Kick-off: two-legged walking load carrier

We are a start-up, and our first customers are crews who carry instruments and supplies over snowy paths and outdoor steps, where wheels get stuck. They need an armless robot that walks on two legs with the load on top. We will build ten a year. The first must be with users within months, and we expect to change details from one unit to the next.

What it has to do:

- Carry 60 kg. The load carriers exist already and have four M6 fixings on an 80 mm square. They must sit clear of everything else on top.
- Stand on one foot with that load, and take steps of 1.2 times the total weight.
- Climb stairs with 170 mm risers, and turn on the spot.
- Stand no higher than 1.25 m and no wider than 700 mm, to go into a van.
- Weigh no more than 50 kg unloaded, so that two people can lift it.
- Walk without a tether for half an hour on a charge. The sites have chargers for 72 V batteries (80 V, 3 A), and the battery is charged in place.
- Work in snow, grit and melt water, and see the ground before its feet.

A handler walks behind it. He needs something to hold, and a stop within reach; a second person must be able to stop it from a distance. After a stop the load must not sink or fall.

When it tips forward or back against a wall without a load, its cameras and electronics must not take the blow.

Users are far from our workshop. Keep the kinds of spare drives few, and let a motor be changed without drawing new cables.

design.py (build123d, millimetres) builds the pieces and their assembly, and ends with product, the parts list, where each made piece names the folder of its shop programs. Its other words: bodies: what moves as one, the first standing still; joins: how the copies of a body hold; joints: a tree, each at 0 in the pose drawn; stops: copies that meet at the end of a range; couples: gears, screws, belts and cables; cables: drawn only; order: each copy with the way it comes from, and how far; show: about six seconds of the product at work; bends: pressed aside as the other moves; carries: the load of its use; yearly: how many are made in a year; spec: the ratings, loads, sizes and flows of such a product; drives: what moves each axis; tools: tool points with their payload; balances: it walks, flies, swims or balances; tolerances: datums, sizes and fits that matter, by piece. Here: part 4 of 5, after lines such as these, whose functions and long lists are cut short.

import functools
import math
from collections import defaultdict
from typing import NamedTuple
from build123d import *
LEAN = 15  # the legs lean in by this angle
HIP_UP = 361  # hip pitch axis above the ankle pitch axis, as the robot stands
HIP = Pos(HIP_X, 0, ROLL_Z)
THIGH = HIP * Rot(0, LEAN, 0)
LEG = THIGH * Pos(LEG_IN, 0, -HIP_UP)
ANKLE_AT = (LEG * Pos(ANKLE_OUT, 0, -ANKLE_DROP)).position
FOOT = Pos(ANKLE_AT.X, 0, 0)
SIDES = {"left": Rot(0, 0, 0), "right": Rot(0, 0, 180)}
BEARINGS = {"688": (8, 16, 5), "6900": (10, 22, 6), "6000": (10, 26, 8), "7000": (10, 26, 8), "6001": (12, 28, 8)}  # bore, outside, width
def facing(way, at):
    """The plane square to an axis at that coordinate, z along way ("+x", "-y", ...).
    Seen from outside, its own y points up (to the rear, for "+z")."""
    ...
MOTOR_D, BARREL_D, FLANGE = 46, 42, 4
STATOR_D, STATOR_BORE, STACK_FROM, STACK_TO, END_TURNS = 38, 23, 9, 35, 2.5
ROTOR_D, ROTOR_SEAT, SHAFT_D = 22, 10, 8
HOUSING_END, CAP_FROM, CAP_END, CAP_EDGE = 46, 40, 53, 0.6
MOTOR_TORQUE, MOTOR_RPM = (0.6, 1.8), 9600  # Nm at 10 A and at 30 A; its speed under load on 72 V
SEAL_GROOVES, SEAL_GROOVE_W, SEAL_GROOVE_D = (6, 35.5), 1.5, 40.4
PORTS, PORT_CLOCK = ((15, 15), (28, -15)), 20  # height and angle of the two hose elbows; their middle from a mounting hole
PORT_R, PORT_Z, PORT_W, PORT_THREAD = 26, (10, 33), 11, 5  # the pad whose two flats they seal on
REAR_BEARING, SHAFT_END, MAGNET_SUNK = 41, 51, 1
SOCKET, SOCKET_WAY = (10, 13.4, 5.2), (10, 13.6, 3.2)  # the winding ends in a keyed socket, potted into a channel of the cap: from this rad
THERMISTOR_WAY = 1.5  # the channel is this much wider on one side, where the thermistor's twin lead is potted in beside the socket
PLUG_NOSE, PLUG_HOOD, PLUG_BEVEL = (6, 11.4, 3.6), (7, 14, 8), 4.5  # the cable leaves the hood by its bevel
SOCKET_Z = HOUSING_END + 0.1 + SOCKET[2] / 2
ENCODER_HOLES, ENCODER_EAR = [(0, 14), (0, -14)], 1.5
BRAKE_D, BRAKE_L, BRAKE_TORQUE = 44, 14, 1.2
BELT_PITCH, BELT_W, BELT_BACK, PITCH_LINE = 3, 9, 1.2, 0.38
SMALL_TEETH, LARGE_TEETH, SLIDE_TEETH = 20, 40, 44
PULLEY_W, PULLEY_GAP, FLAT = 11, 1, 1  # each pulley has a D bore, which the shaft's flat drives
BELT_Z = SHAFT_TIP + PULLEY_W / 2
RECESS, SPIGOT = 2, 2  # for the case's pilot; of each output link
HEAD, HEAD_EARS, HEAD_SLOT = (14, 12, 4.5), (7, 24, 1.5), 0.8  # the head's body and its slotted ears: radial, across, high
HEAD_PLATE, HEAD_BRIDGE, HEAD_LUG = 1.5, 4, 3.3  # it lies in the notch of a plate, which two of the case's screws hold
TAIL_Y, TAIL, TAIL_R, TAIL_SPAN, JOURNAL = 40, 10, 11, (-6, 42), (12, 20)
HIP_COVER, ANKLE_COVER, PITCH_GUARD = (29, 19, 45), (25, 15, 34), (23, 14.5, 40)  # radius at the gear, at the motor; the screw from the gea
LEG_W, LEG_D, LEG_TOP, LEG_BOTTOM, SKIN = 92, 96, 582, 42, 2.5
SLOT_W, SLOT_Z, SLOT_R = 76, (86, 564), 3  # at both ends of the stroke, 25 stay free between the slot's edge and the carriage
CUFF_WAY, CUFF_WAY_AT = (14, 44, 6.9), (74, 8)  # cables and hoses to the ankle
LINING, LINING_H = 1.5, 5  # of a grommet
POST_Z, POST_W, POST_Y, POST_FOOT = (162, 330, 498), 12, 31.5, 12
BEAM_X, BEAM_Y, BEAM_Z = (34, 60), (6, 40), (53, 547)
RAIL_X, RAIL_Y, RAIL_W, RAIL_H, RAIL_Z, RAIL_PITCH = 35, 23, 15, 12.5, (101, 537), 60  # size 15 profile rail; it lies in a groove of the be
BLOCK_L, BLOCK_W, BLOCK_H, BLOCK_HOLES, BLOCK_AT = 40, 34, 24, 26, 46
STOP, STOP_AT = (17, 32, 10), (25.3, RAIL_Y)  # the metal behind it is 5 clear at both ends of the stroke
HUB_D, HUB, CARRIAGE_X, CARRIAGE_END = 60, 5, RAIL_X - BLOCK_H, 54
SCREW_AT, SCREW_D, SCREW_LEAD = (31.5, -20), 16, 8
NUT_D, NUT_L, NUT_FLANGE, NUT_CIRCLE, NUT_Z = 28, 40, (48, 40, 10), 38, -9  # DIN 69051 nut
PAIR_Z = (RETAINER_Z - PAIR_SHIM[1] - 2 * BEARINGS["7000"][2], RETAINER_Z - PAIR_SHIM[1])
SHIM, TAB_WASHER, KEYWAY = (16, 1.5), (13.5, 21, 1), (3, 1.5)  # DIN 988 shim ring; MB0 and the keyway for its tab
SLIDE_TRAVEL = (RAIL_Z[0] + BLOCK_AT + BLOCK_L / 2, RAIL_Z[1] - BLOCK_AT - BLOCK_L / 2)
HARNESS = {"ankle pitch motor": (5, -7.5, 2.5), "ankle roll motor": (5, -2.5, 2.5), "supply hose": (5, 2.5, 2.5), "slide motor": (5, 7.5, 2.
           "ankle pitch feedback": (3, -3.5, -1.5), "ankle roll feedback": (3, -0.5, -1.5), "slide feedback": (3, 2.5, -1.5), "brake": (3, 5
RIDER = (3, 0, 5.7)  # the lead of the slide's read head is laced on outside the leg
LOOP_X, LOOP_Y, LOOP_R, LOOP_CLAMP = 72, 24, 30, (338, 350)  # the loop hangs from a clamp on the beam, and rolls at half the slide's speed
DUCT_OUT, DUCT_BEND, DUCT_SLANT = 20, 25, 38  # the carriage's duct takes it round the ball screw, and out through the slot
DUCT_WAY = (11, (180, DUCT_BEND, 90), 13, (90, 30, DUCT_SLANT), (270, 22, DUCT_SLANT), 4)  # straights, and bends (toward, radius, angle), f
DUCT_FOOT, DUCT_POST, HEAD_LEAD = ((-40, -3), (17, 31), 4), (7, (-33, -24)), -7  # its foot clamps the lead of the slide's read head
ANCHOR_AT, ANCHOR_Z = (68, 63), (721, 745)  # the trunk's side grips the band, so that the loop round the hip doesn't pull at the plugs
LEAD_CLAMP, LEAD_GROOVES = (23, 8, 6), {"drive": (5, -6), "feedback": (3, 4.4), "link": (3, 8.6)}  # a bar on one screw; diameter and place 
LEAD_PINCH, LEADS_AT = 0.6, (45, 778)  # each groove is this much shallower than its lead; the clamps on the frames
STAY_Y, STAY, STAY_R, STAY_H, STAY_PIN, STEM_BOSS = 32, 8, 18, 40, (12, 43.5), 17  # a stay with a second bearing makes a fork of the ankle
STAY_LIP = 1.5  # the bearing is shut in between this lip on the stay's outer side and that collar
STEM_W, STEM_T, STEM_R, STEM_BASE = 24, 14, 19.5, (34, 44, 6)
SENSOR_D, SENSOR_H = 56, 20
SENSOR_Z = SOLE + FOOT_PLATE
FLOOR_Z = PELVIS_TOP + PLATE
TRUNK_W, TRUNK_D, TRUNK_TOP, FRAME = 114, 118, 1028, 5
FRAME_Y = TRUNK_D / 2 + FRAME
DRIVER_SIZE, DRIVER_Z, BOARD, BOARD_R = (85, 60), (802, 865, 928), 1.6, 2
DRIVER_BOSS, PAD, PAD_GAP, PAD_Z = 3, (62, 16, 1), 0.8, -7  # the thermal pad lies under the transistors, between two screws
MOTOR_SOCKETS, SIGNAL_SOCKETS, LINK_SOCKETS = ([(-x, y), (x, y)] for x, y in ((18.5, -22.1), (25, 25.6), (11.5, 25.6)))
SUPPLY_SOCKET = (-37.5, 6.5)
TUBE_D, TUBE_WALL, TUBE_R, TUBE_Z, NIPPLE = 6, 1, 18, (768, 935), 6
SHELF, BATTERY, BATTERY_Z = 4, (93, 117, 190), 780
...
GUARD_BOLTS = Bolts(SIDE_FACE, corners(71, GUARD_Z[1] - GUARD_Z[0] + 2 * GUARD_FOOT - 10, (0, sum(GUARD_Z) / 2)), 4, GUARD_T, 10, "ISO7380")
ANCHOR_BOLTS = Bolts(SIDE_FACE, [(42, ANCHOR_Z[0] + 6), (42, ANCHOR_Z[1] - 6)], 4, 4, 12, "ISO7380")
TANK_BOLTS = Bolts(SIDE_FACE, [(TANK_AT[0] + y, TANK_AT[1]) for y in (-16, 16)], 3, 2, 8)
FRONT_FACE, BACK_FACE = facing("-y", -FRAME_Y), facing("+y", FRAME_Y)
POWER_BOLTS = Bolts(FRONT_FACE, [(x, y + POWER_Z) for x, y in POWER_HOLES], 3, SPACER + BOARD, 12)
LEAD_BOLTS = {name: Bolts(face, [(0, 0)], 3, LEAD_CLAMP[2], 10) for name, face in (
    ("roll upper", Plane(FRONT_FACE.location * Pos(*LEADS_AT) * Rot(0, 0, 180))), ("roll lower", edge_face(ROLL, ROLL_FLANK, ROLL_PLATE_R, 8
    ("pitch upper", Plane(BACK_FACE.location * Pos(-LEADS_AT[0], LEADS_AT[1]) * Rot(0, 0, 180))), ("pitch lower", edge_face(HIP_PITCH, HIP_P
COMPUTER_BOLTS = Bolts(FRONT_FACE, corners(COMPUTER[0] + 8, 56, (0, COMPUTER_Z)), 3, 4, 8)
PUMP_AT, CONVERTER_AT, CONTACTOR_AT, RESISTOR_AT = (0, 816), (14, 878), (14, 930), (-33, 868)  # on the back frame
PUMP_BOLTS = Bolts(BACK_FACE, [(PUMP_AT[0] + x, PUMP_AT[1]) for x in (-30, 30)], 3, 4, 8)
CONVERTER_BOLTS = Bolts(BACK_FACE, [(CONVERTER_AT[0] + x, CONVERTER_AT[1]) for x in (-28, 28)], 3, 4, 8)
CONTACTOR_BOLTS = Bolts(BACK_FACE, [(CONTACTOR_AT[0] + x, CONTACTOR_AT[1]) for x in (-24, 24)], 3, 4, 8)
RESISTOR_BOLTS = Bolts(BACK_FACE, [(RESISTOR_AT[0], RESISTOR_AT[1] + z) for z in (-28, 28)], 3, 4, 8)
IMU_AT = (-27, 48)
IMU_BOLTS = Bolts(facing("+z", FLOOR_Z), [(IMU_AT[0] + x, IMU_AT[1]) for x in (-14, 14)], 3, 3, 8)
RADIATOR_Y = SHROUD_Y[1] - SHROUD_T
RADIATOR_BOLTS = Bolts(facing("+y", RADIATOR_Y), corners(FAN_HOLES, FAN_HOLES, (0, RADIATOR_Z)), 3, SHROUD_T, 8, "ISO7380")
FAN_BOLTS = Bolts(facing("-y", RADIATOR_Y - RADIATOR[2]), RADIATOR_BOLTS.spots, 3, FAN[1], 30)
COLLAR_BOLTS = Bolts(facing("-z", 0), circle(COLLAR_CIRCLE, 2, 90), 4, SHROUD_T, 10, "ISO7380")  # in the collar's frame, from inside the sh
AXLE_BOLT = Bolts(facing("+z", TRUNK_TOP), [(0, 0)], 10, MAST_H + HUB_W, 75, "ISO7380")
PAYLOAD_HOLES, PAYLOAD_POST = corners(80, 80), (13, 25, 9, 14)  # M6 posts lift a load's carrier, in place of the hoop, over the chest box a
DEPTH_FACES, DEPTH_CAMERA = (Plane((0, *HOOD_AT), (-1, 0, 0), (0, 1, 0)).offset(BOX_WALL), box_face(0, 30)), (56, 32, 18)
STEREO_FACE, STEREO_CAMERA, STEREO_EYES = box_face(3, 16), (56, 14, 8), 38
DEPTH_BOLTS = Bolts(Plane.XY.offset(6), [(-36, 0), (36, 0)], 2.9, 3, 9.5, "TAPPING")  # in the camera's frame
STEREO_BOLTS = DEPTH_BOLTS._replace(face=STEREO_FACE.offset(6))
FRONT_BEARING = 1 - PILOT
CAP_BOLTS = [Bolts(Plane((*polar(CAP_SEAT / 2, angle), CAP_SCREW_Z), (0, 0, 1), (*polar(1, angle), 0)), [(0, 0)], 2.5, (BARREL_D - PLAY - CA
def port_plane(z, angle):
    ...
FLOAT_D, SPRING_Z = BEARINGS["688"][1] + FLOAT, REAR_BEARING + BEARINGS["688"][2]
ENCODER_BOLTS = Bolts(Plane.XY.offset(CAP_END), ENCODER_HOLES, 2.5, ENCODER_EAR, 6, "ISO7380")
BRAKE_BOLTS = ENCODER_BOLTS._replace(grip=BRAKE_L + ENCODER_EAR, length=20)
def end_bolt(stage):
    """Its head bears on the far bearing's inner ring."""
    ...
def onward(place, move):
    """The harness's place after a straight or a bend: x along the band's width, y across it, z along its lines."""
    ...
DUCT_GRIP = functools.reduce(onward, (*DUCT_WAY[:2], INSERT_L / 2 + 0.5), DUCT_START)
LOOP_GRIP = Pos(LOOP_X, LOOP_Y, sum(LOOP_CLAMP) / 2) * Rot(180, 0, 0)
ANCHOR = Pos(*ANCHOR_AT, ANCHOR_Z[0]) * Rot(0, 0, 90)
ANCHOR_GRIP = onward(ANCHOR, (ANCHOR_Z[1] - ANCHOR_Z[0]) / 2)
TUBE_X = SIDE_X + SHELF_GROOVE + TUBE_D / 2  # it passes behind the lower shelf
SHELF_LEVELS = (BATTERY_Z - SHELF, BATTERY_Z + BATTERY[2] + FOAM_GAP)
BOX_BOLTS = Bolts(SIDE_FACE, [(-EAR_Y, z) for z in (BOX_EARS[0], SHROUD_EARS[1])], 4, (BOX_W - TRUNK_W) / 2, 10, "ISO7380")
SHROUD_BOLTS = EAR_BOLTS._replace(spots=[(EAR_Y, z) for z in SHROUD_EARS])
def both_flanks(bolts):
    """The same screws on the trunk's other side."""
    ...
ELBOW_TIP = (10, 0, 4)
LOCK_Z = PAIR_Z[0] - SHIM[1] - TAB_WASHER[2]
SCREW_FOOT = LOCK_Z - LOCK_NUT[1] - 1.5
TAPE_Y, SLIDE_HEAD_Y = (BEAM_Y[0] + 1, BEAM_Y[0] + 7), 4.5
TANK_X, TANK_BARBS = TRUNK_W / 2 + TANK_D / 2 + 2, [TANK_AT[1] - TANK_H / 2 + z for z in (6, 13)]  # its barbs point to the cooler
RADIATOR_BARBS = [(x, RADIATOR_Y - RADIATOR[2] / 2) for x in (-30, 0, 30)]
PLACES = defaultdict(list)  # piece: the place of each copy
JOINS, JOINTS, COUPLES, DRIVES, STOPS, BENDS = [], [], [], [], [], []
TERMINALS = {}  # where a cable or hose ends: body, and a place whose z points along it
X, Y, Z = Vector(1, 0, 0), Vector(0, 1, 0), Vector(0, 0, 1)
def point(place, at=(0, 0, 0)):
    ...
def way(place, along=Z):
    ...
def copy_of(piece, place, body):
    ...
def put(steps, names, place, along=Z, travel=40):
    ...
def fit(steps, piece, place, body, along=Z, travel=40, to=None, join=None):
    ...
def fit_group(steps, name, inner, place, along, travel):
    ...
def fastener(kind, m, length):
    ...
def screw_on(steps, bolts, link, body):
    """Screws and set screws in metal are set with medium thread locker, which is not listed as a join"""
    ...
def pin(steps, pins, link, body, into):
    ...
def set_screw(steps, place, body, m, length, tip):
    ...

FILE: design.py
def fit_bearing(steps, name, place, seat_body, shaft_body, seat, along=Z, travel=20):
    """Pressed into its seat. The inner ring is pressed onto a k5 or m6 journal, which is drawn at its nominal size"""
    outer, inner = copy_of(f"Outer ring {name}", place, seat_body), copy_of(f"Inner ring {name}", place, shaft_body)
    put(steps, [outer, inner], place, along, travel)
    JOINS.append([outer, seat, "press"])
    return inner


def fit_floating_bearing(steps, name, place, seat_body, shaft_body, shaft, travel=30):
    """Pressed onto its journal; its outer ring is a sliding fit in its bore."""
    outer, inner = copy_of(f"Outer ring {name}", place, seat_body), copy_of(f"Inner ring {name}", place, shaft_body)
    put(steps, [outer, inner], place, Z, travel)
    JOINS.append([inner, shaft, "press"])


def hinge(name, on, moves, place, span=None, along=Z):
    JOINTS.append({"name": name, "type": "hinge", "on": on, "moves": moves, "at": point(place), "axis": way(place, along), **({"range": span} if span else {})})


ELBOWS = {"yaw": (90, 90), "roll": (0, 170), "pitch": (-130, 180), "slide": (0, 0), "ankle pitch": (0, 0), "ankle roll": (0, 0)}  # how far the two elbows are turned from the motor's rear
THERMISTOR_LEADS = []


def thermistor_lead(brake):
    """Places and directions in the cap's frame: from the end turns through the channel, and round cap and brake to the encoder"""
    y, low, high = -(SOCKET_WAY[1] + THERMISTOR_WAY) / 2, HOUSING_END + 1, CAP_END + ENCODER_EAR / 2
    winding, rim, encoder, r = STATOR_BORE / 2 + 1.5, BARREL_D / 2, 8, (high - low) / 2
    route = [(winding, STACK_TO + END_TURNS, Z), (winding, low - r, Z), (winding + r, low, X), (rim, low, X),
             *((rim + r, low + r + rise, Z) for rise in sorted({0, brake})), (rim, high + brake, -X), (encoder, high + brake, -X)]
    return [((x, y, z), along) for x, z, along in route]


def build_motor(name, stage, place, body):
    """Returns its steps, and its stator, rotor and pulley."""
    steps, rotor_body, extra = [], f"{name} rotor", BRAKE_L * (stage is SLIDE)
    jacket_at, cap_at = place * Rot(0, 0, stage.ports), place * Rot(0, 0, stage.lead)
    housing = fit(steps, "Motor housing", jacket_at, body)
    front = fit_bearing(steps, "688", place * Pos(0, 0, FRONT_BEARING), body, rotor_body, housing, Z, 60)
    stator = fit(steps, "Stator", place, body, Z, 45, housing, "glue")
    steps.append({"put": [copy_of("Jacket seal", place * Pos(0, 0, z + SEAL_GROOVE_W / 2), body) for z in SEAL_GROOVES], "from": way(place), "travel": 45})
    jacket = fit(steps, "Motor jacket", jacket_at, body, Z, 45)
    for k, (port, turn) in enumerate(zip(PORTS, ELBOWS[name.split(" ", 1)[1]])):
        elbow_at = jacket_at * port_plane(*port).location * Rot(0, 0, turn)
        fit(steps, "Hose elbow", elbow_at, body, Z, PORT_THREAD + 2)  # its thread and its swivel are drawn as one piece
        TERMINALS[f"{name} {('in', 'out')[k]}"] = (body, elbow_at * Pos(*ELBOW_TIP) * Rot(0, 90, 0))
    shaft = fit(steps, "Brake shaft" if extra else "Motor shaft", place, rotor_body, Z, 70, front, "press")
    rotor = fit(steps, "Rotor", place, rotor_body, Z, 60, shaft, "glue")
    fit(steps, "Encoder magnet", place * Pos(0, 0, SHAFT_END + extra - MAGNET_SUNK), rotor_body, Z, 6, shaft, "glue")
    fit_floating_bearing(steps, "688", place * Pos(0, 0, REAR_BEARING), body, rotor_body, shaft)
    fit(steps, "Wave spring", place * Pos(0, 0, SPRING_Z), body, Z, 25)
    cap_steps, socket_at = [], cap_at * Pos(0, 0, SOCKET_Z) * Rot(180 * stage.forward, 0, 0)
    cap = fit(cap_steps, "Motor cap", cap_at, body)
    fit(cap_steps, "Motor socket", socket_at, body, X, 15, cap, "glue")
    fit_group(steps, f"{name} cap", cap_steps, place, Z, 30)
    for bolt in CAP_BOLTS:
        screw_on(steps, bolt, cap_at, body)
    fit(steps, "Motor plug", socket_at, body, X, 10)
    if extra:
        brake_at = Pos(0, 0, CAP_END)
        put(steps, [copy_of("Brake body", cap_at * brake_at, body), copy_of("Brake disc", place * brake_at, rotor_body)], place, Z, 20)
    fit(steps, "Motor encoder", cap_at * Pos(0, 0, CAP_END + extra), body, Z, 10)
    screw_on(steps, BRAKE_BOLTS if extra else ENCODER_BOLTS, cap_at, body)
    pulley_copy = fit(steps, "Small yaw pulley" if stage is YAW else "Small pulley", place * Pos(0, 0, BELT_Z), rotor_body, -Z, 15)
    set_screw(steps, place * Pos(0, 0, BELT_Z), rotor_body, 3, 4, SHAFT_D / 2 - FLAT)
    hinge(rotor_body, body, rotor_body, place)
    TERMINALS[f"{name} motor"] = (body, socket_at * Pos(MOTOR_D / 2 + PLUG_HOOD[0] - PLUG_BEVEL / 2, 0, (PLUG_HOOD[2] - PLUG_BEVEL) / 2) * Rot(0, 45, 0))
    for port, sign, y in (("encoder", 1, -1.5), ("slide link", 1, 1.5), ("encoder link", -1, -1.5), ("sensor link", -1, 1.5)):
        TERMINALS[f"{name} {port}"] = (body, cap_at * Pos(12 * sign, y, CAP_END + extra + 1.6) * Rot(0, 90 * sign, 0))
    THERMISTOR_LEADS.append([(body, (cap_at * Pos(at)).position, Vector(way(cap_at, along))) for at, along in thermistor_lead(extra)])
    if extra:
        TERMINALS[f"{name} brake"] = (body, cap_at * Pos(BRAKE_D / 2, 0, CAP_END + 8) * Rot(0, 90, 0))
    return steps, stator, rotor, pulley_copy


def fit_gear(steps, name, stage, link, body, moved, out_turn=0):
    """Input shaft, gear and output encoder on a wall."""
    gear, input_body, shaft_steps = stage.gear, f"{name} input", []
    place, seat = link * stage.plane.location, link * stage.seat.location
    turn, out, case_at = Rot(0, 0, stage.flat), seat * Rot(0, 0, out_turn), seat * Rot(0, 0, stage.head)
    shaft = fit(shaft_steps, "Long input shaft" if stage.boss else f"Input shaft {gear.size}", place * turn, input_body)
    fit_floating_bearing(shaft_steps, "6900", place * facing("-z", -RECESS).location, body, input_body, shaft)
    fit_group(steps, f"{name} shaft", shaft_steps, place, Z, 60)
    case, cup, cam = copy_of(f"Circular spline {gear.size}", case_at, body), copy_of(f"Flexspline {gear.size}", out, moved), copy_of(f"Wave generator {gear.size}", seat * turn, input_body)
    put(steps, [case, cup, cam], place, Z, 45)
    JOINS.append([cam, shaft, "glue"])
    bolts = case_bolts(stage)
    screw_on(steps, bolts._replace(spots=bolts.spots[1:-1]), link, body)
    fit_floating_bearing(steps, "688", seat * Pos(0, 0, gear.far_bearing), moved, input_body, shaft, 12)
    screw_on(steps, end_bolt(stage), place, input_body)
    fit(steps, f"Encoder ring {gear.size}", out, moved, Z, 10, cup, "glue")
    head_at = case_at * Pos(gear.head_r, 0, gear.shoulder)
    fit(steps, f"Head plate {gear.size}", head_at, body, Z, 10)
    screw_on(steps, bolts._replace(spots=[bolts.spots[0], bolts.spots[-1]], grip=gear.shoulder + HEAD_PLATE), link, body)
    fit(steps, "Read head", head_at, body, Z, 10)
    screw_on(steps, HEAD_BOLTS, head_at, body)
    TERMINALS[f"{name} head"] = (body, head_at * Pos(HEAD[0], 0, (HEAD_PLATE + HEAD[2]) / 2) * Rot(0, 90, 0))
    hinge(input_body, body, input_body, place)
    COUPLES.append({"follows": input_body, "drive": name, "ratio": -gear.ratio, "between": [cam, cup], "unit": True})


def fit_motor(steps, name, stage, link, body):
    """Its screws are tightened once it has been drawn outward against its belt. Returns its pulley."""
    plane = motor_plane(stage)
    motor_steps, stator, rotor, small = build_motor(name, stage, link * plane.location, body)
    fit_group(steps, f"{name} motor", motor_steps, link, plane.z_dir, 70)
    screw_on(steps, motor_bolts(plane), link, body)
    DRIVES.append({"joint": name, "by": [stator, rotor], **rating(stage)})
    return small


def fit_belt(steps, name, stage, link, body):
    """Returns the large pulley and the belt."""
    place, input_body = link * stage.plane.location * Pos(0, 0, BELT_Z), f"{name} input"
    large = fit(steps, "Large yaw pulley" if stage is YAW else "Slide pulley" if stage is SLIDE else "Large pulley", place * Rot(0, 0, stage.flat), input_body, -Z, 14)
    set_screw(steps, place * Rot(0, 0, stage.flat), input_body, 4, 8, 5 - FLAT)
    belt = copy_of(f"Belt {stage.belt * BELT_PITCH}", place * Rot(0, 0, stage.toward), body)
    steps.append({"put": [belt], "in_place": "wound"})  # a closed belt, slipped over the pulley that has no flange on that side
    return large, belt


def couple_belt(name, small, large, belt):
    COUPLES.append({"follows": f"{name} rotor", "drive": f"{name} input", "between": [small, large], "belt": belt})


def belt_drive(steps, name, stage, link, body):
    couple_belt(name, fit_motor(steps, name, stage, link, body), *fit_belt(steps, name, stage, link, body))


def rating(stage):
    """A gear bears less than the motor gives through it. The ball screw passes nine tenths of what it gets."""
    belt = stage.large / SMALL_TEETH
    if stage.gear:
        return {"rated": stage.gear.rated, "peak": stage.gear.peak, "speed": 6 * MOTOR_RPM / belt / stage.gear.ratio}
    rated, peak = (math.floor(0.9 * torque * belt * 2 * math.pi / (SCREW_LEAD / 1000)) for torque in MOTOR_TORQUE)
    return {"rated": rated, "peak": peak, "speed": math.floor(MOTOR_RPM / 60 / belt * SCREW_LEAD), "brake": True}


def tie_band(steps, place, body, seat):
    """The lines are laid into the insert before its tie is drawn tight."""
    insert = fit(steps, "Harness insert", place, body, -Y, 20, seat, "glue")
    steps.append({"put": [tie := copy_of("Cable tie", place, body)], "in_place": "tied"})
    JOINS.append([tie, insert, "clamp"])


def clamp_leads(steps, side, name, link, body):
    place = link * LEAD_BOLTS[name].face.location
    fit(steps, "Lead clamp", place, body, Z, 10)
    screw_on(steps, LEAD_BOLTS[name], link, body)
    for lead, (d, x) in LEAD_GROOVES.items():
        for end, sign in (("in", -1), ("out", 1)):
            TERMINALS[f"{side} {name} {lead} {end}"] = (body, place * Pos(x, sign * LEAD_CLAMP[1] / 2, (d - LEAD_PINCH) / 2) * Rot(-90 * sign, 0, 0))


def build_foot(side, foot):
    steps, body = [], f"{side} foot"
    plate = fit(steps, "Foot plate", foot, body)
    fit(steps, "Force sensor", foot, body)
    screw_on(steps, SENSOR_FOOT_BOLTS, foot, body)
    stem_steps = []
    stem = fit(stem_steps, "Foot stem", foot, body)
    fit(stem_steps, "Stay pin", foot * facing("+y", STEM_BASE[1] / 2).location * Pos(0, ANKLE_AT.Z), body, Z, 30, stem, "press")
    fit_group(steps, f"{side} stem", stem_steps, foot, Z, 20)
    screw_on(steps, SENSOR_TOP_BOLTS, foot, body)
    for turn in (0, 180):
        fit(steps, "Foot shell", foot * Rot(0, 0, turn), body, Y, 80)
    screw_on(steps, SHELL_BOLTS, foot, body)
    fit(steps, "Sole", foot, body, -Z, 10, plate, "glue")
    TERMINALS[f"{side} foot sensor"] = (body, foot * Pos(0, SENSOR_D / 2, SENSOR_Z + 6) * Rot(-90, 0, 0))
    return steps


def build_ball_screw(side, leg):
    """The screw with its nut, locked in its support. Returns its steps and the screw."""
    steps, nut_steps, carriage = [], [], leg * Pos(0, 0, HIP_UP)
    body, slider, screw_body = f"{side} leg", f"{side} carriage", f"{side} slide input"
    support = fit(steps, "Screw support", leg, body)
    rings = [fit_bearing(steps, "7000", leg * Pos(*SCREW_AT, PAIR_Z[0] + k * BEARINGS["7000"][2]), body, screw_body, support) for k in range(2)]
    fit(steps, "Bearing shim", leg * Pos(*SCREW_AT, PAIR_Z[1]), body)
    fit(steps, "Bearing retainer", leg, body)
    screw_on(steps, RETAINER_BOLTS, leg, body)
    screw, nut = copy_of("Ball screw", leg * Pos(*SCREW_AT, 0), screw_body), copy_of("Ball nut", carriage * Pos(*SCREW_AT, NUT_Z), slider)
    put(nut_steps, [screw, nut], leg)
    fit(nut_steps, "Nut bracket", carriage, slider, -Z, HIP_UP - SCREW_FOOT)
    screw_on(nut_steps, NUT_BOLTS, carriage, slider)
    fit_group(steps, f"{side} screw and nut", nut_steps, leg, Z, 40)
    JOINS.extend([ring, screw, "press"] for ring in rings)
    for piece, z in (("Shim ring", PAIR_Z[0]), ("Tab washer", LOCK_Z), ("Lock nut", LOCK_Z)):
        fit(steps, piece, leg * Pos(*SCREW_AT, z), screw_body, -Z, 20)
    hinge(screw_body, body, screw_body, leg * SLIDE.plane.location)
    COUPLES.append({"follows": screw_body, "drive": f"{side} slide", "ratio": 360 / SCREW_LEAD, "between": [screw, nut], "unit": True})
    return steps, screw


def build_leg(side, turn):
    """Beam, ball screw and ankle. Returns its steps, the screw and the lower stop."""
    steps, leg, body, ankle = [], turn * LEG, f"{side} leg", f"{side} ankle"
    beam = fit(steps, "Leg beam", leg, body)
    fit(steps, "Rail", leg, body, -X)
    screw_on(steps, RAIL_BOLTS, leg, body)
    fit(steps, "Slide scale", leg, body, -Y, 20, beam, "glue")
    pin(steps, ARM_PINS, leg, body, beam)
    arm = fit(steps, "Ankle arm", leg, body, -X)
    screw_on(steps, ARM_BOLTS, leg, body)
    fit_gear(steps, f"{side} ankle pitch", ANKLE_PITCH, leg, body, ankle)
    stop = fit(steps, "Slide stop", leg * Pos(*STOP_AT, RAIL_Z[0] - STOP[2]), body, -X, 30, arm, "glue")
    pin(steps, SUPPORT_PINS, leg, body, beam)
    screw_steps, screw = build_ball_screw(side, leg)
    fit_group(steps, f"{side} ball screw", screw_steps, leg, -Y, 80)
    screw_on(steps, SUPPORT_BOLTS, leg, body)
    belt_drive(steps, f"{side} ankle pitch", ANKLE_PITCH, leg, body)

    ankle_block = fit(steps, "Ankle block", leg, ankle, X, 60)
    screw_on(steps, ANKLE_BOLTS, leg, ankle)
    hinge(f"{side} ankle pitch", body, ankle, leg * ANKLE_PITCH.output.location, [-35, 35])
    fit_gear(steps, f"{side} ankle roll", ANKLE_ROLL, leg, ankle, f"{side} foot", -LEAN)
    belt_drive(steps, f"{side} ankle roll", ANKLE_ROLL, leg, ankle)
    fit(steps, "Ankle belt cover", leg, ankle, -Y, 20)
    screw_on(steps, cover_bolt(ANKLE_ROLL, ANKLE_COVER), leg, ankle)
    fit_group(steps, f"{side} foot", build_foot(side, turn * FOOT), turn * FOOT, Y, 130)
    screw_on(steps, STEM_BOLTS, turn * FOOT, f"{side} foot")
    pin(steps, STAY_PINS, leg, ankle, ankle_block)
    stay_steps = []  # the bearing is pressed into the stay on the bench, and slides onto the foot's pin with it
    stay = fit(stay_steps, "Ankle stay", leg, ankle)
    fit_bearing(stay_steps, "6001", leg * STAY_SEAT.offset(STAY_LIP - STAY).location, ankle, f"{side} foot", stay)
    fit_group(steps, f"{side} stay", stay_steps, leg, Y, 20)
    screw_on(steps, STAY_BOLTS, leg, ankle)
    hinge(f"{side} ankle roll", ankle, f"{side} foot", leg * ANKLE_ROLL.output.location, [LEAN - 50, LEAN + 30])  # on one bent leg the sole needs 30 degrees inward
    return steps, screw, stop


def fit_hip(steps, side, turn):
    """From the roll plate to the pitch gear. Returns the second roll bearing's journal."""
    hip, thigh, fork, rolling = turn * HIP, turn * THIGH, f"{side} fork", f"{side} hip"
    fit(steps, "Roll plate", hip, fork)
    fit_gear(steps, f"{side} roll", ROLL, hip, fork, rolling, LEAN)
    belt_drive(steps, f"{side} roll", ROLL, hip, fork)
    fit(steps, "Hip belt cover", hip, fork, -Y, 20)
    screw_on(steps, cover_bolt(ROLL, HIP_COVER), hip, fork)
    wall = fit(steps, "Hip block", thigh, rolling, Y, 120)
    screw_on(steps, ROLL_BOLTS, thigh, rolling)
    hinge(f"{side} roll", fork, rolling, hip * ROLL.output.location, [-30 - LEAN, 45 - LEAN])  # near its ends the controller keeps the leg clear of the drivers' guard and of the other leg
    fit_gear(steps, f"{side} pitch", HIP_PITCH, thigh, rolling, f"{side} carriage", CARRIAGE_TURN)
    belt_drive(steps, f"{side} pitch", HIP_PITCH, thigh, rolling)
    fit(steps, "Pitch belt guard", thigh, rolling, -X, 140)
    screw_on(steps, cover_bolt(HIP_PITCH, PITCH_GUARD), thigh, rolling)
    clamp_leads(steps, side, "pitch lower", thigh, rolling)
    pin(steps, TAIL_PINS, thigh, rolling, wall)
    tail = fit(steps, "Hip tail", thigh, rolling, Y)
    screw_on(steps, TAIL_BOLTS, thigh, rolling)
    return fit(steps, fastener("ISO2338", *JOURNAL), thigh * TAIL_BOLTS.face.location, rolling, Z, 20, tail, "press")

def fit_slide(steps, side, turn):
    """The carriage goes on the pitch gear; the leg's rail is threaded into its blocks from below, and the top plate shuts them in.
    Returns the copies that each brush parts round."""
    leg, body, slider, slide = turn * LEG, f"{side} leg", f"{side} carriage", f"{side} slide"
    carriage, carriage_steps, top_steps, guide_steps = leg * Pos(0, 0, HIP_UP), [], [], []
    plate = fit(carriage_steps, "Carriage", carriage, slider)
    blocks = [fit(carriage_steps, "Guide block", carriage * Pos(0, 0, z), slider, X, 20) for z in (-BLOCK_AT, BLOCK_AT)]
    screw_on(carriage_steps, BLOCK_BOLTS, carriage, slider)
    fit_group(steps, f"{side} carriage", carriage_steps, leg, X, 40)
    screw_on(steps, CARRIAGE_BOLTS, carriage, slider)
    hinge(f"{side} pitch", f"{side} hip", slider, turn * THIGH * HIP_PITCH.output.location, [-130, 180])  # duct and harness stay 7 off the gear's case, and at the ends 3 and 5 off motor and read head
    fit(steps, "Slide head", carriage, slider, X, 10)
    screw_on(steps, SLIDE_HEAD_BOLTS, carriage, slider)
    duct = fit(steps, "Harness clamp", carriage, slider, X, 20)
    screw_on(steps, CLAMP_BOLTS, carriage, slider)
    tie_band(steps, carriage * DUCT_GRIP, slider, duct)
    TERMINALS[f"{side} slide head"] = (slider, carriage * Pos(CARRIAGE_X + 2, SLIDE_HEAD_Y, 6) * Rot(90, 0, 0))

    leg_steps, screw, low = build_leg(side, turn)
    fit_group(steps, f"{side} leg", leg_steps, leg, -Z, 320)
    screw_on(steps, BRACKET_BOLTS, carriage, slider)
    top = fit(top_steps, "Leg top plate", leg, body)
    high = fit(top_steps, "Slide stop", leg * Pos(*STOP_AT, RAIL_Z[1]), body, -Z, 10, top, "glue")
    small = fit_motor(top_steps, slide, SLIDE, leg, body)
    fit_group(steps, f"{side} leg top", top_steps, leg, Z, 100)
    screw_on(steps, TOP_BOLTS, leg, body)
    shoulder = leg * Pos(*SCREW_AT, BEAM_Z[1])  # two shim rings and the pulley hold the top bearing against it
    put(steps, [copy_of("Outer ring 6000", shoulder, body), copy_of("Inner ring 6000", shoulder, f"{slide} input")], shoulder, Z, 30)
    for k in (1, 2):
        fit(steps, "Shim ring", shoulder * Pos(0, 0, BEARINGS["6000"][2] + k * SHIM[1]), f"{slide} input", Z, 30)
    couple_belt(slide, small, *fit_belt(steps, slide, SLIDE, leg, body))
    span = [end - HIP_UP for end in SLIDE_TRAVEL]
    JOINTS.append({"name": slide, "type": "slide", "on": slider, "moves": body, "at": point(carriage, (RAIL_X - RAIL_H / 2, RAIL_Y, 0)), "axis": way(leg, -Z), "range": span})
    STOPS.extend({"joint": slide, "at": at, "between": pair} for at, pair in zip(span, ([blocks[0], low], [blocks[1], high])))
    guide = fit(guide_steps, "Harness guide", leg, body)
    fit(guide_steps, "Harness insert", leg * LOOP_GRIP, body, -X, 30, guide, "glue")
    fit_group(steps, f"{side} harness guide", guide_steps, leg, X, 40)
    screw_on(steps, GUIDE_BOLTS, leg, body)
    return {"Front brush": [plate, duct], "Rear brush": [plate]}


def fit_covers(steps, side, leg, in_slot):
    """in_slot: the copies that each brush parts round."""
    body, cuff_steps, sleeve_steps = f"{side} leg", [], []
    for z in POST_Z:
        fit(steps, "Cover post", leg * Pos(0, 0, z), body, X)
        screw_on(steps, POST_BOLT, leg * Pos(0, 0, z), body)
    cuff = fit(cuff_steps, "Rear cuff", leg, body)
    fit(cuff_steps, "Cuff grommet", leg * Pos(*CUFF_WAY_AT, LEG_BOTTOM + (SKIN - LINING_H) / 2), body, -Z, 10, cuff, "glue")
    fit_group(steps, f"{side} rear cuff", cuff_steps, leg, Y, 70)
    fit(steps, "Front cuff", leg, body, -Y, 70)
    screw_on(steps, CUFF_BOLTS, leg, body)
    sleeve = fit(sleeve_steps, "Leg sleeve", leg, body)
    for piece, parted_by in in_slot.items():
        brush = fit(sleeve_steps, piece, leg, body, -X, 10, sleeve, "glue")
        BENDS.extend([brush, other] for other in parted_by)
    fit_group(steps, f"{side} leg sleeve", sleeve_steps, leg, Z, LEG_TOP - SLOT_Z[0])
    for z in POST_Z:
        screw_on(steps, SKIN_BOLT, leg * Pos(0, 0, z), body)


def fit_limb(steps, side, turn):
    """Hip and leg are built on the bench, where a straight driver reaches every screw, and go onto the yaw plate's pins as one."""
    hip, fork, limb_steps, idler_steps = turn * HIP, f"{side} fork", [], []
    yaw_plate = fit(steps, "Yaw plate", hip, fork, -Z)
    screw_on(steps, YAW_BOLTS, hip, fork)
    hinge(f"{side} yaw", "trunk", fork, turn * YAW.output.location, [-30, 30])
    journal = fit_hip(limb_steps, side, turn)
    in_slot = fit_slide(limb_steps, side, turn)
    fit_covers(limb_steps, side, turn * LEG, in_slot)
    pin(steps, ROLL_PLATE_PINS, hip, fork, yaw_plate)
    fit_group(steps, f"{side} limb", limb_steps, hip, -Y, 200)
    screw_on(steps, ROLL_PLATE_BOLTS, hip, fork)
    clamp_leads(steps, side, "roll lower", hip, fork)
    idler = fit(idler_steps, "Idler plate", hip, fork)
    JOINS.append([fit_bearing(idler_steps, "6001", hip * IDLER_BOLTS.face.location, fork, f"{side} hip", idler, -Z), journal, "press"])
    pin(steps, IDLER_PINS, hip, fork, yaw_plate)
    fit_group(steps, f"{side} idler", idler_steps, hip, Y, 40)
    screw_on(steps, IDLER_BOLTS, hip, fork)
    fit(steps, "Idler cap", hip, fork, Y, 10)
    screw_on(steps, IDLER_CAP_BOLT, hip, fork)


def build_side_plate(side, turn):
    """Returns its steps, and the harness's anchor."""
    steps = []
    plate = fit(steps, "Side plate", turn, "trunk")
    tube_steps = []
    cooling_tube = fit(tube_steps, "Cooling tube", turn, "trunk")
    for y in (-TUBE_R, TUBE_R):
        fit(tube_steps, "Hose nipple", turn * Pos(TUBE_X, y, TUBE_Z[0]), "trunk", -Z, 2 * NIPPLE, cooling_tube, "solder")
    fit_group(steps, f"{side} cooling tube", tube_steps, turn, -X, 10)
    JOINS.append([cooling_tube, plate, "glue"])
    for z in DRIVER_Z:
        fit(steps, "Thermal pad", turn * SIDE_FACE.location * Pos(0, z + PAD_Z, DRIVER_BOSS - PAD_GAP), "trunk", Z, 10, plate, "glue")
        fit(steps, "Driver board", turn * DRIVER_BOLTS.face.location * Pos(0, z), "trunk", Z, 10)
    screw_on(steps, DRIVER_BOLTS, turn, "trunk")
    anchor = fit(steps, "Harness anchor", turn, "trunk", X, 20)
    screw_on(steps, ANCHOR_BOLTS, turn, "trunk")
    fit(steps, "Radio" if side == "left" else "Tank", turn, "trunk", X)
    screw_on(steps, TANK_BOLTS, turn, "trunk")
    return steps, anchor


def close_side(steps, side, turn, anchor):
    """The leads are clamped, and the signal plugs latched on the bare drivers. The guard's halves then close round their leads, and the power plugs go in."""
    tie_band(steps, turn * ANCHOR_GRIP, "trunk", anchor)
    for name in ("roll upper", "pitch upper"):
        clamp_leads(steps, side, name, turn, "trunk")
    for piece in ("Driver guard", "Second driver guard"):
        fit(steps, piece, turn, "trunk", X, 30)
    screw_on(steps, GUARD_BOLTS, turn, "trunk")


def build_cooler():
    steps, here = [], Location()
    ends = {side: Pos(0, *BAR_AT) * Rot(0, 90 * side, 0) for side in (1, -1)}
    collars = {side: out * Pos(0, 0, TRUNK_W / 2 + SHROUD_T) * Rot(0, 0, 90) for side, out in ends.items()}
    fit(steps, "Radiator", here, "trunk")
    for piece, collar in zip(("Left shroud", "Right shroud"), collars.values()):
        shroud_steps = []
        fit(shroud_steps, piece, here, "trunk")
        fit(shroud_steps, "Collar", collar, "trunk")
        screw_on(shroud_steps, COLLAR_BOLTS, collar, "trunk")
        fit_group(steps, piece.lower(), shroud_steps, here, Y, 150)
    screw_on(steps, RADIATOR_BOLTS, here, "trunk")
    fit(steps, "Fan", here, "trunk", -Y, 80)
    screw_on(steps, FAN_BOLTS, here, "trunk")
    panel = facing("+x", TRUNK_W / 2 + SHROUD_T).location * Pos(*BUTTON_AT)
    fit(steps, "Stop button", panel, "trunk", Z, 20)
    fit(steps, "Stop contacts", panel, "trunk", -Z, 15)
    bar = fit(steps, "Handlebar", ends[1], "trunk", Z, BAR_L)
    for side, out in ends.items():
        set_screw(steps, collars[side] * Pos(0, 0, COLLAR[1] / 2), "trunk", 6, 10, BAR_D / 2 - BAR_WALL)
        fit(steps, "Grip", out * Pos(0, 0, BAR_L / 2), "trunk", Z, 80, bar, "glue")
        fit(steps, "Bar plug", out * Pos(0, 0, BAR_L / 2), "trunk", Z, 20, bar, "press")
    return steps


def build_chest_box():
    steps, flank = [], facing("+x", BOX_W / 2).location
    box = fit(steps, "Chest box", Location(), "trunk")
    for face in DEPTH_FACES:
        fit(steps, "Depth camera", face.location, "trunk", Z, 30)
        screw_on(steps, DEPTH_BOLTS, face.location, "trunk")
    fit(steps, "Stereo camera", Location(), "trunk", STEREO_FACE.z_dir, 30)
    screw_on(steps, STEREO_BOLTS, Location(), "trunk")
    fit(steps, "Charge inlet", flank * Pos(*INLET_AT), "trunk", Z, 20)
    fit(steps, "Inlet nut", flank * Pos(*INLET_AT), "trunk", -Z, 20)
    fit(steps, "Main switch", flank * Pos(*SWITCH_AT), "trunk", Z, 20, box, "snap")
    return steps


def build_robot():
    steps, here, back = [], Location(), SIDES["right"]
    pelvis = fit(steps, "Pelvis", here, "trunk")
    belts, anchors = {}, {}
    for side, turn in SIDES.items():
        fit_gear(steps, f"{side} yaw", YAW, turn, "trunk", f"{side} fork")
        belts[side] = fit_belt(steps, f"{side} yaw", YAW, turn, "trunk")
    pin(steps, FLOOR_PINS, here, "trunk", pelvis)
    fit(steps, "Floor plate", here, "trunk")
    screw_on(steps, FLOOR_BOLTS, here, "trunk")
    for side, turn in SIDES.items():
        couple_belt(f"{side} yaw", fit_motor(steps, f"{side} yaw", YAW, turn, "trunk"), *belts[side])
    fit(steps, "Inertial unit", here, "trunk")
    screw_on(steps, IMU_BOLTS, here, "trunk")
    for side, turn in SIDES.items():
        side_steps, anchors[side] = build_side_plate(side, turn)
        fit_group(steps, f"{side} side", side_steps, here, Z, 80)
        screw_on(steps, SIDE_FOOT_BOLTS, turn, "trunk")
    fit(steps, "Payload plate", here, "trunk")
    for turn in SIDES.values():
        screw_on(steps, SIDE_TOP_BOLTS, turn, "trunk")
    for side, turn in SIDES.items():
        fit_limb(steps, side, turn)

    def fit_frame(piece, turn):
        frame_copy = fit(steps, piece, turn, "trunk", -Y)
        fit(steps, "Frame grommet", turn * FRONT_FACE.location * Pos(*CABLE_WINDOW_AT, -FRAME), "trunk", Z, 10, frame_copy, "glue")
        for bolts in (FRAME_SIDE_BOLTS, FRAME_FLOOR_BOLTS, FRAME_TOP_BOLTS):
            screw_on(steps, bolts, turn, "trunk")

    fit_frame("Front frame", here)
    fit(steps, "Battery shelf", Pos(0, 0, SHELF_LEVELS[0]), "trunk", Y, 140)
    battery_steps = []
    fit(battery_steps, "Battery", here, "trunk")
    pad = fit(battery_steps, "Battery pad", Pos(0, 0, SHELF_LEVELS[1] - FOAM), "trunk")
    fit(battery_steps, "Battery shelf", Pos(0, 0, SHELF_LEVELS[1]), "trunk", Z, 20, pad, "glue")
    fit_group(steps, "battery", battery_steps, here, Y, 140)
    fit_frame("Back frame", back)
    for piece, bolts in (("Pump", PUMP_BOLTS), ("Converter", CONVERTER_BOLTS), ("Contactor", CONTACTOR_BOLTS), ("Brake resistor", RESISTOR_BOLTS)):
        fit(steps, piece, here, "trunk", Y)
        screw_on(steps, bolts, here, "trunk")
    fit_group(steps, "cooler", build_cooler(), here, Y, 80)
    for bolts in both_flanks(SHROUD_BOLTS):
        screw_on(steps, bolts, here, "trunk")

    put(steps, [copy_of("Spacer", FRONT_FACE.location * Pos(*spot), "trunk") for spot in POWER_BOLTS.spots], here, -Y, 10)
    fit(steps, "Power board", FRONT_FACE.location * Pos(0, POWER_Z, SPACER), "trunk", Z, 10)
    screw_on(steps, POWER_BOLTS, here, "trunk")
    fit(steps, "Computer", here, "trunk", -Y)
    screw_on(steps, COMPUTER_BOLTS, here, "trunk")
    fit_group(steps, "chest box", build_chest_box(), here, -Y, 80)
    for bolts in both_flanks(BOX_BOLTS):
        screw_on(steps, bolts, here, "trunk")
    for side, turn in SIDES.items():
        close_side(steps, side, turn, anchors[side])
    put(steps, [copy_of("Payload post", Pos(*spot, TRUNK_TOP), "trunk") for spot in PAYLOAD_HOLES], here, Z, 15)
    fit(steps, "Mast", Pos(0, 0, TRUNK_TOP), "trunk")
    put(steps, [copy_of(piece, Pos(0, 0, HOOP_Z), "trunk") for piece in ("Wheel", "Tyre")], here)
    screw_on(steps, AXLE_BOLT, here, "trunk")
    return steps


ORDER = build_robot()


def copies(piece, shape):
    return [place * shape for place in PLACES[piece]]


# ================================================================ cables and hoses
LINKS = {"trunk": Location(), "fork": HIP, "hip": THIGH, "carriage": LEG * Pos(0, 0, HIP_UP), "leg": LEG, "ankle": LEG, "foot": FOOT}
MAIN, POWER, SIGNAL, LINK = (8, "red rubber"), (5, "black rubber"), (3, "black rubber"), (2, "black rubber")  # diameter, sheath
TWIN = (1, "black rubber")  # two wires of AWG 32
HOSE, MAIN_HOSE = (5, "dark grey rubber"), (5, "white rubber")


# The harness from the duct's mouth to its anchor on the trunk: straights and bends, and the link that each goes with, if any.
# It is 411 long; wound round the gear at 180 degrees of pitch, with roll and yaw at their ends, it needs 383.
HIP_LOOP = [("carriage", (90, 22, 35)), (None, (85, 40, 58)), ("hip", 40), ("hip", 56), ("hip", (-140, 32, 90)), ("hip", (-79, 32, 117)), ("trunk", 108), (None, (-7, 72, 30))]
JOINING, PARTING = 12, 16  # counted along the band: where the slide head's lead is laced on, and where it and the return hose leave for the pitch motor


def harness_places():
    drop = (SLIDE_TRAVEL[1] + DUCT_OUT - HIP_UP) / 2
    rise = HIP_UP + DUCT_OUT - LOOP_CLAMP[0] + drop
    moves = [*(("leg", move) for move in (LOOP_CLAMP[1] - LOOP_CLAMP[0], drop, (90, LOOP_R, 90), (90, LOOP_R, 90))), *(("carriage", move) for move in (rise, *DUCT_WAY)), *HIP_LOOP]
    places = [("leg", LEG * Pos(LOOP_X, LOOP_Y, LOOP_CLAMP[1]) * Rot(180, 0, 0))]
    for link, move in moves:
        places.append((link, onward(places[-1][1], move)))
    return [*(place for place in places if place[0]), ("trunk", ANCHOR), ("trunk", onward(ANCHOR, ANCHOR_Z[1] - ANCHOR_Z[0]))]


def body_of(link, side):
    return link if link == "trunk" else f"{side} {link}"


def laced(line, side):
    """One line's places along the band."""
    _, along, across = HARNESS.get(line, RIDER)
    places = [(body_of(link, side), SIDES[side] * place * Pos(along, across)) for link, place in harness_places()]
    return places[JOINING:PARTING] if line == "rider" else places[:PARTING] if line == "return hose" else places


def terminal(name, place, at, along=Z):
    TERMINALS[name] = ("trunk", place * Plane(at, z_dir=along).location)


def list_terminals():
    here, board, flank = Location(), FRONT_FACE.location * Pos(0, POWER_Z, SPACER + BOARD), facing("+x", BOX_W / 2).location
    for name, spot in POWER_SOCKETS.items():
        terminal(f"{name} socket", board, (*spot, 16 if name in ("battery", "contactor") else 11 if name.startswith(("driver", "charge", "resistor", "converter")) else 8))
    for side, turn in SIDES.items():
        for k, (z, axes) in enumerate(zip(DRIVER_Z, (("roll", "yaw"), ("slide", "pitch"), ("ankle pitch", "ankle roll"))), 1):
            driver = turn * DRIVER_BOLTS.face.location * Pos(0, z, BOARD)
            terminal(f"{side} supply {k}", driver, (*SUPPLY_SOCKET, 11))
            for axis, way_round, motor, signal, link in zip(axes, ("in", "out"), MOTOR_SOCKETS, SIGNAL_SOCKETS, LINK_SOCKETS):
                terminal(f"{side} {axis} drive", driver, (*motor, 16))
                terminal(f"{side} {axis} feedback", driver, (*signal, 4.3))
                terminal(f"{side} link {k} {way_round}", driver, (*link, 4.3))
        for name, y in (("in", -TUBE_R), ("out", TUBE_R)):
            terminal(f"{side} tube {name}", turn, (TUBE_X, y, TUBE_Z[0] - NIPPLE), -Z)
        for name, z, along in zip(("in", "out"), DUCT_FOOT[1], (-Z, Z)):
            TERMINALS[f"{side} duct foot {name}"] = (f"{side} carriage", turn * LINKS["carriage"] * Plane((CARRIAGE_X + (SIGNAL[0] - LEAD_PINCH) / 2, HEAD_LEAD, z), z_dir=along).location)
        for line in (*HARNESS, "rider"):
            (leg, clamp), *_, TERMINALS[f"{side} {line} top"] = laced(line, side)
            TERMINALS[f"{side} {line} foot"] = (leg, clamp * Rot(180, 0, 0))
    for k, name in enumerate(("inertial", "link in", "ground", "depth", "stereo", "link out", "supply", "control")):
        terminal(f"computer {name}", here, (9 * (k - 3.5), -FRAME_Y - COMPUTER[2], PORTS_Z), -Y)
    for name, face in zip(("depth camera", "ground camera"), DEPTH_FACES):
        terminal(name, face.location, (0, 0, DEPTH_CAMERA[2] - BOX_WALL))
    terminal("stereo camera", STEREO_FACE.location, (0, -STEREO_CAMERA[1] / 2, 6), -Y)
    terminal("charge inlet", flank, (*INLET_AT, -16), -Z)
    terminal("main switch", flank, (*SWITCH_AT, -17), -Z)
    for name, unit_at, at, along in (("contactor", CONTACTOR_AT, (-8, 15, 9), Y), ("coil", CONTACTOR_AT, (6, 15, 9), Y), ("converter", CONVERTER_AT, (24, 20, 7), X),
                                     ("pump motor", PUMP_AT, (-26, 16, 8), -X), ("resistor", RESISTOR_AT, (0, 23, 11), Y)):
        terminal(name, BACK_FACE.location * Pos(*unit_at), at, along)
    pump, barbs, top = (FRAME_Y + 25, PUMP_AT[1]), RADIATOR_Z - RADIATOR[1] / 2 - 8, BATTERY_Z + BATTERY[2] + 10
    for name, at, along in (
            ("battery", (-5, 10, top), Z), ("switch input", (7, 10, top), Z), ("inertial unit", (*IMU_AT, FLOOR_Z + 11), Z), ("radio", (TRUNK_W / 2 + 12, *TANK_AT), X),
            ("fan", (-30, RADIATOR_Y - RADIATOR[2] - FAN[1] / 2, RADIATOR_Z + FAN[0] / 2), Z), ("stop button", (TRUNK_W / 2 + SHROUD_T - 32, *BUTTON_AT), -X),
            ("left pump", (10, pump[0], pump[1] - 32), -Z), ("right pump", (-10, pump[0], pump[1] - 32), -Z), ("pump inlet", (-32, *pump), -X),
            *((name, (*barb, barbs), -Z) for name, barb in zip(("right radiator", "radiator outlet", "left radiator"), RADIATOR_BARBS)),
            *((name, (-TANK_X, TANK_D / 2 + 7 - TANK_AT[0], z), Y) for name, z in zip(("tank outlet", "tank inlet"), TANK_BARBS))):
        terminal(name, here, at, along)


def run(d, start, corners_by_link, end, side):
    """From a terminal to a terminal, each with the straight that leaves it, round corners that are bent as widely as there is room.
    A free loop rolls or swings by itself as the joints move; here each of its corners goes with the nearest link"""
    def ends(name, straight):
        body, place = TERMINALS.get(f"{side} {name}") or TERMINALS[name]
        return [(body, place.position), (body, (place * Pos(0, 0, straight)).position)]

    path = [*ends(*start), *((body_of(link, side), (SIDES[side] * LINKS[link] * Pos(*at)).position) for link, spots in corners_by_link.items() for at in spots), *ends(*end)[::-1]]
    legs = [b - a for (_, a), (_, b) in zip(path, path[1:])]
    wants = [0, *(math.tan(math.radians(a.get_angle(b)) / 2) + 0.001 for a, b in zip(legs, legs[1:])), 0]
    radii = [leg.length / (a + b) for leg, a, b in zip(legs, wants, wants[1:])]
    through = [(*path[0], legs[0])]
    for k, (body, corner) in enumerate(path[1:-1], 1):
        reach = wants[k] * min(radii[k - 1], radii[k], 16 * d)
        for at, leg in ((corner - legs[k - 1].normalized() * reach, legs[k - 1]), (corner + legs[k].normalized() * reach, legs[k])):
            through += [(body, at, leg)] * (min((at - other).length for other in (through[-1][1], path[-1][1])) > 2)
    return [*through, (*path[-1], legs[-1])]


def sheathed(kind, through):
    return {"d": kind[0], "finish": kind[1], "through": [[body, [round(v, 2) for v in at], [round(v, 3) for v in along.normalized()]] for body, at, along in through]}


def band_of(line, side):
    return [(body, place.position, Plane(place).z_dir) for body, place in laced(line, side)[1:-1]]


def cable(kind, *stretches, side="left"):
    """Start, corners and end of each stretch between its clamps."""
    through = []
    for k in range(0, len(stretches), 3):
        through += run(kind[0], *stretches[k:k + 3], side) + band_of("rider", side) * (stretches[k + 2][0] == "rider foot")
    return sheathed(kind, through)


def harness_cable(line, side):
    """From its motor to the band's foot, along the band, and from the band's top to its socket."""
    kind, (start, corners_in_leg, to_foot), upper = HARNESS_ENDS[line]
    from_top, corners_above, end = upper[side] if isinstance(upper, dict) else upper
    return sheathed(kind, [*run(kind[0], start, corners_in_leg, (f"{line} foot", to_foot), side), *band_of(line, side), *run(kind[0], (f"{line} top", from_top), corners_above, end, side)])


list_terminals()
# The ankle roll's two cables lie in a bow inside the cuff, which pays out as the ankle pitches.
HARNESS_ENDS = {  # kind; from its motor to the band's foot; from the band's top to its socket
    "ankle pitch motor": (POWER, (("ankle pitch motor", 29), {"leg": [(60, -27, 132), (57, -23, 150), (57, -22, 357), (71, -14, 383)]}, 14), (6, {"trunk": [(79, 48, 782), (97, 4, 865)]}, ("ankle pitch drive", 34))),
    "ankle roll motor": (POWER, (("ankle roll motor", 16), {"leg": [(69, 11, 41), (70, 13, 82), (83, 44, 129), (58, -39, 94), (57, -18, 135), (57, -18, 157), (57, -17, 356), (61, -11, 381), (72, 9, 390)]}, 11), (12, {"trunk": [(91, 35, 842)]}, ("ankle roll drive", 34))),
    "supply hose": (HOSE, (("ankle roll in", 44), {"ankle": [(101, 19, 6)], "leg": [(71, 20, 36), (63, 15, 76), (65, 0, 109), (57, -13, 139), (57, -12, 356), (70, -5, 376)]}, 10), (20, {"trunk": [(107, 68, 768), (93, 48, 747), (73, 33, 734)]}, ("tube out", 16))),
    "slide motor": (POWER, (("slide motor", 17), {"leg": [(83, 25, 433)]}, 2), (34, {"trunk": [(96, 52, 812), (103, 8, 829)]}, ("slide drive", 26))),
    "return hose": (HOSE, (("slide out", 5), {"leg": [(63, 29, 493)]}, 30), (8, {"hip": [(-19, 112, 6), (33, 67, -2)]}, ("pitch in", 12))),
    "ankle pitch feedback": (SIGNAL, (("ankle pitch encoder", 11), {"leg": [(85, -5, 102), (78, -7, 128), (57, -8, 140), (57, -7, 352), (62, -3, 373)]}, 28), (3, {"trunk": [(88, 45, 823), (87, 18, 924)]}, ("ankle pitch feedback", 28))),
    "ankle roll feedback": (SIGNAL, (("ankle roll encoder", 9), {"leg": [(90, 21, 23), (72, 27, 43), (75, 33, 82), (72, 38, 117), (75, -2, 130), (57, -4, 144), (57, -4, 355), (81, -1, 373)]}, 23), (3, {"trunk": [(84, 48, 825), (87, 30, 935)]}, ("ankle roll feedback", 23))),
    "slide feedback": (SIGNAL, (("slide encoder", 11), {"leg": [(75, 30, 396)]}, 3), (6, {"trunk": [(83, 58, 775), (104, -19, 878)]}, ("slide feedback", 9))),
    "brake": (SIGNAL, (("slide brake", 12), {}, 2), {"left": (7, {"trunk": [(91, 62, 774), (90, -68, 721), (121, -130, 773), (47, -92, 824)]}, ("left brake socket", 17)), "right": (5, {"trunk": [(75, 76, 788)]}, ("right brake socket", 30))}),
}
LIMB_LINES = [  # alike on both legs, stretch by stretch from clamp to clamp; those that cross a joint hang in a loop for its range
    (HOSE, ("ankle roll out", 29), {"ankle": [(102, 15, 22)], "leg": [(75, 19, 34), (76, 26, 92), (79, 1, 96)]}, ("ankle pitch out", 18)),
    (HOSE, ("ankle pitch in", 13), {"leg": [(69, -27, 108), (67, 2, 125), (57, 2, 145), (57, 3, 356), (61, 0, 395), (86, 15, 495)]}, ("slide in", 5)),
    (HOSE, ("pitch out", 15), {"fork": [(-10, 117, -28), (-55, 48, 49)]}, ("roll in", 5)),
    (HOSE, ("roll out", 9), {"fork": [(-66, -90, 59), (-47, -86, 96)], "trunk": [(27, -88, 751)]}, ("yaw in", 29)),
    (POWER, ("roll drive", 16), {"trunk": [(91, -73, 808)]}, ("roll upper drive in", 18), ("roll upper drive out", 15), {"trunk": [(52, -90, 733)], "fork": [(-6, -122, 105)]}, ("roll lower drive in", 34), ("roll lower drive out", 6), {"fork": [(-46, -55, 73)]}, ("roll motor", 15)),
    (POWER, ("pitch drive", 30), {"trunk": [(67, 84, 819)]}, ("pitch upper drive in", 13), ("pitch upper drive out", 10), {"trunk": [(45, 95, 721)], "hip": [(-38, 157, 18), (-10, 119, -36)]}, ("pitch lower drive in", 19), ("pitch lower drive out", 6), {"hip": [(53, 86, -44), (59, 90, -50)]}, ("pitch motor", 15)),
    (POWER, ("yaw drive", 21), {"trunk": [(88, -8, 749), (42, 18, 753), (45, 61, 755)]}, ("yaw motor", 15)),
    (SIGNAL, ("roll feedback", 36), {"trunk": [(71, -72, 810)]}, ("roll upper feedback in", 16), ("roll upper feedback out", 3), {"trunk": [(38, -82, 729)], "fork": [(-22, -131, 94)]}, ("roll lower feedback in", 33), ("roll lower feedback out", 8), {"fork": [(-47, -17, 74)]}, ("roll encoder", 7)),
    (SIGNAL, ("pitch feedback", 39), {"trunk": [(76, 79, 858)]}, ("pitch upper feedback in", 3), ("pitch upper feedback out", 4), {"trunk": [(50, 93, 699)], "hip": [(-16, 148, 17), (-3, 121, -26)]}, ("pitch lower feedback in", 16), ("pitch lower feedback out", 6), {"hip": [(63, 90, -43), (97, 106, -56)]}, ("pitch encoder", 6)),
    (SIGNAL, ("yaw feedback", 39), {"trunk": [(88, 21, 793), (73, 24, 745), (37, 28, 770), (28, 55, 777)]}, ("yaw encoder", 4)),
    (SIGNAL, ("slide head", 9), {}, ("duct foot in", 2), ("duct foot out", 27), {}, ("rider foot", 7), ("rider top", 40), {"hip": [(4, 166, -8), (1, 91, -18)]}, ("pitch lower link in", 12), ("pitch lower link out", 6), {"hip": [(59, 83, -36), (94, 105, -54)]}, ("pitch slide link", 4)),
    (SIGNAL, ("foot sensor", 21), {"foot": [(1, 40, 48)], "ankle": [(126, 26, -78), (126, 20, -44), (97, 14, -35)]}, ("ankle roll sensor link", 3)),
    (LINK, ("yaw encoder link", 5), {"trunk": [(19, -2, 773), (109, 5, 721), (114, 4, 714)]}, ("yaw head", 14)),
    (LINK, ("roll encoder link", 12), {"fork": [(7, -17, 52), (-50, -31, 16)]}, ("roll head", 12)),
    (LINK, ("pitch encoder link", 6), {}, ("pitch head", 4)),
    (LINK, ("ankle pitch encoder link", 11), {"leg": [(80, -22, 48), (81, -14, 49), (74, 13, 37), (61, 18, 41)]}, ("ankle pitch head", 12)),
    (LINK, ("ankle roll encoder link", 15), {"ankle": [(106, 8, -33)]}, ("ankle roll head", 12)),
    (SIGNAL, ("link 1 out", 7), {"trunk": [(86, 9, 831), (87, -8, 882)]}, ("link 2 in", 11)),
    (SIGNAL, ("link 2 out", 7), {"trunk": [(88, 9, 894), (87, -10, 951)]}, ("link 3 in", 6)),
]
TRUNK_LINES = [
    (MAIN, ("battery", 36), {"trunk": [(-48, -103, 1001)]}, ("battery socket", 38)),
    (MAIN, ("contactor socket", 30), {"trunk": [(5, -95, 991), (5, -84, 1006), (-5, 67, 1012)]}, ("contactor", 39)),
    (MAIN_HOSE, ("left pump", 20), {"trunk": [(32, 71, 739)]}, ("left tube in", 22)),
    (MAIN_HOSE, ("right pump", 17), {"trunk": [(-42, 28, 744)]}, ("right tube in", 8)),
    (MAIN_HOSE, ("left yaw out", 15), {"trunk": [(64, -25, 746), (95, 48, 776)]}, ("left radiator", 16)),
    (MAIN_HOSE, ("right yaw out", 45), {}, ("right radiator", 35)),
    (MAIN_HOSE, ("radiator outlet", 21), {"trunk": [(-66, 115, 873)]}, ("tank inlet", 20)),
    (MAIN_HOSE, ("tank outlet", 12), {"trunk": [(-77, 55, 961)]}, ("pump inlet", 20)),
    (POWER, ("driver 6 socket", 8), {"trunk": [(31, -102, 831), (58, -101, 819)]}, ("left supply 3", 23)),
    (POWER, ("driver 5 socket", 10), {"trunk": [(20, -105, 820), (80, -62, 823)]}, ("left supply 2", 22)),

    (POWER, ("driver 4 socket", 9), {"trunk": [(7, -108, 819), (89, -62, 808)]}, ("left supply 1", 19)),
    (POWER, ("driver 1 socket", 10), {"trunk": [(-32, -104, 822), (-73, -85, 820), (-91, -37, 897), (-100, 17, 930)]}, ("right supply 3", 15)),
    (POWER, ("driver 2 socket", 10), {"trunk": [(-18, -106, 820), (-93, -67, 818), (-105, 11, 853)]}, ("right supply 2", 15)),
    (POWER, ("driver 3 socket", 6), {"trunk": [(-7, -129, 814), (-90, -83, 765), (-90, 27, 802)]}, ("right supply 1", 12)),
    (POWER, ("converter socket", 17), {"trunk": [(-11, -101, 991), (-13, -78, 1003), (-30, 66, 1006), (-41, 77, 981)]}, ("converter", 18)),
    (POWER, ("resistor socket", 22), {"trunk": [(49, -91, 988), (29, -57, 1008), (31, 55, 1012), (35, 71, 993), (38, 70, 908)]}, ("resistor", 4)),
    (SIGNAL, ("pump socket", 22), {"trunk": [(16, -100, 1008), (25, 80, 1017), (51, 69, 892)]}, ("pump motor", 21)),
    (SIGNAL, ("fan socket", 28), {"trunk": [(27, -106, 1004)]}, ("fan", 13)),
    (SIGNAL, ("coil socket", 35), {"trunk": [(-5, -105, 1004), (-22, 58, 1005)]}, ("coil", 45)),
    (SIGNAL, ("stop button socket", 42), {"trunk": [(11, -96, 1005), (3, 67, 1017)]}, ("stop button", 15)),
    (SIGNAL, ("radio socket", 20), {"trunk": [(29, -99, 1014), (36, -40, 1007), (77, -3, 1003)]}, ("radio", 12)),
    (SIGNAL, ("computer socket", 15), {}, ("computer supply", 12)),
    (SIGNAL, ("control socket", 13), {"trunk": [(40, -102, 920)]}, ("computer control", 6)),
    (SIGNAL, ("computer link out", 15), {"trunk": [(47, -83, 823), (95, -29, 828)]}, ("left link 1 in", 5)),
    (SIGNAL, ("left link 3 out", 20), {"trunk": [(94, -33, 982), (-82, 28, 992), (-88, 25, 833)]}, ("right link 1 in", 7)),
    (SIGNAL, ("right link 3 out", 5), {"trunk": [(-95, -24, 952), (-62, -77, 835), (-47, -96, 822)]}, ("computer link in", 22)),
    (SIGNAL, ("computer inertial", 23), {"trunk": [(-34, -99, 773), (-38, 12, 756)]}, ("inertial unit", 11)),
    # These five are long enough to be plugged in while the chest box is held 80 off the frame.
    (SIGNAL, ("computer depth", 15), {"trunk": [(-23, -123, 873), (19, -131, 874)]}, ("depth camera", 20)),
    (SIGNAL, ("computer ground", 12), {"trunk": [(20, -140, 974), (35, -150, 943)]}, ("ground camera", 14)),
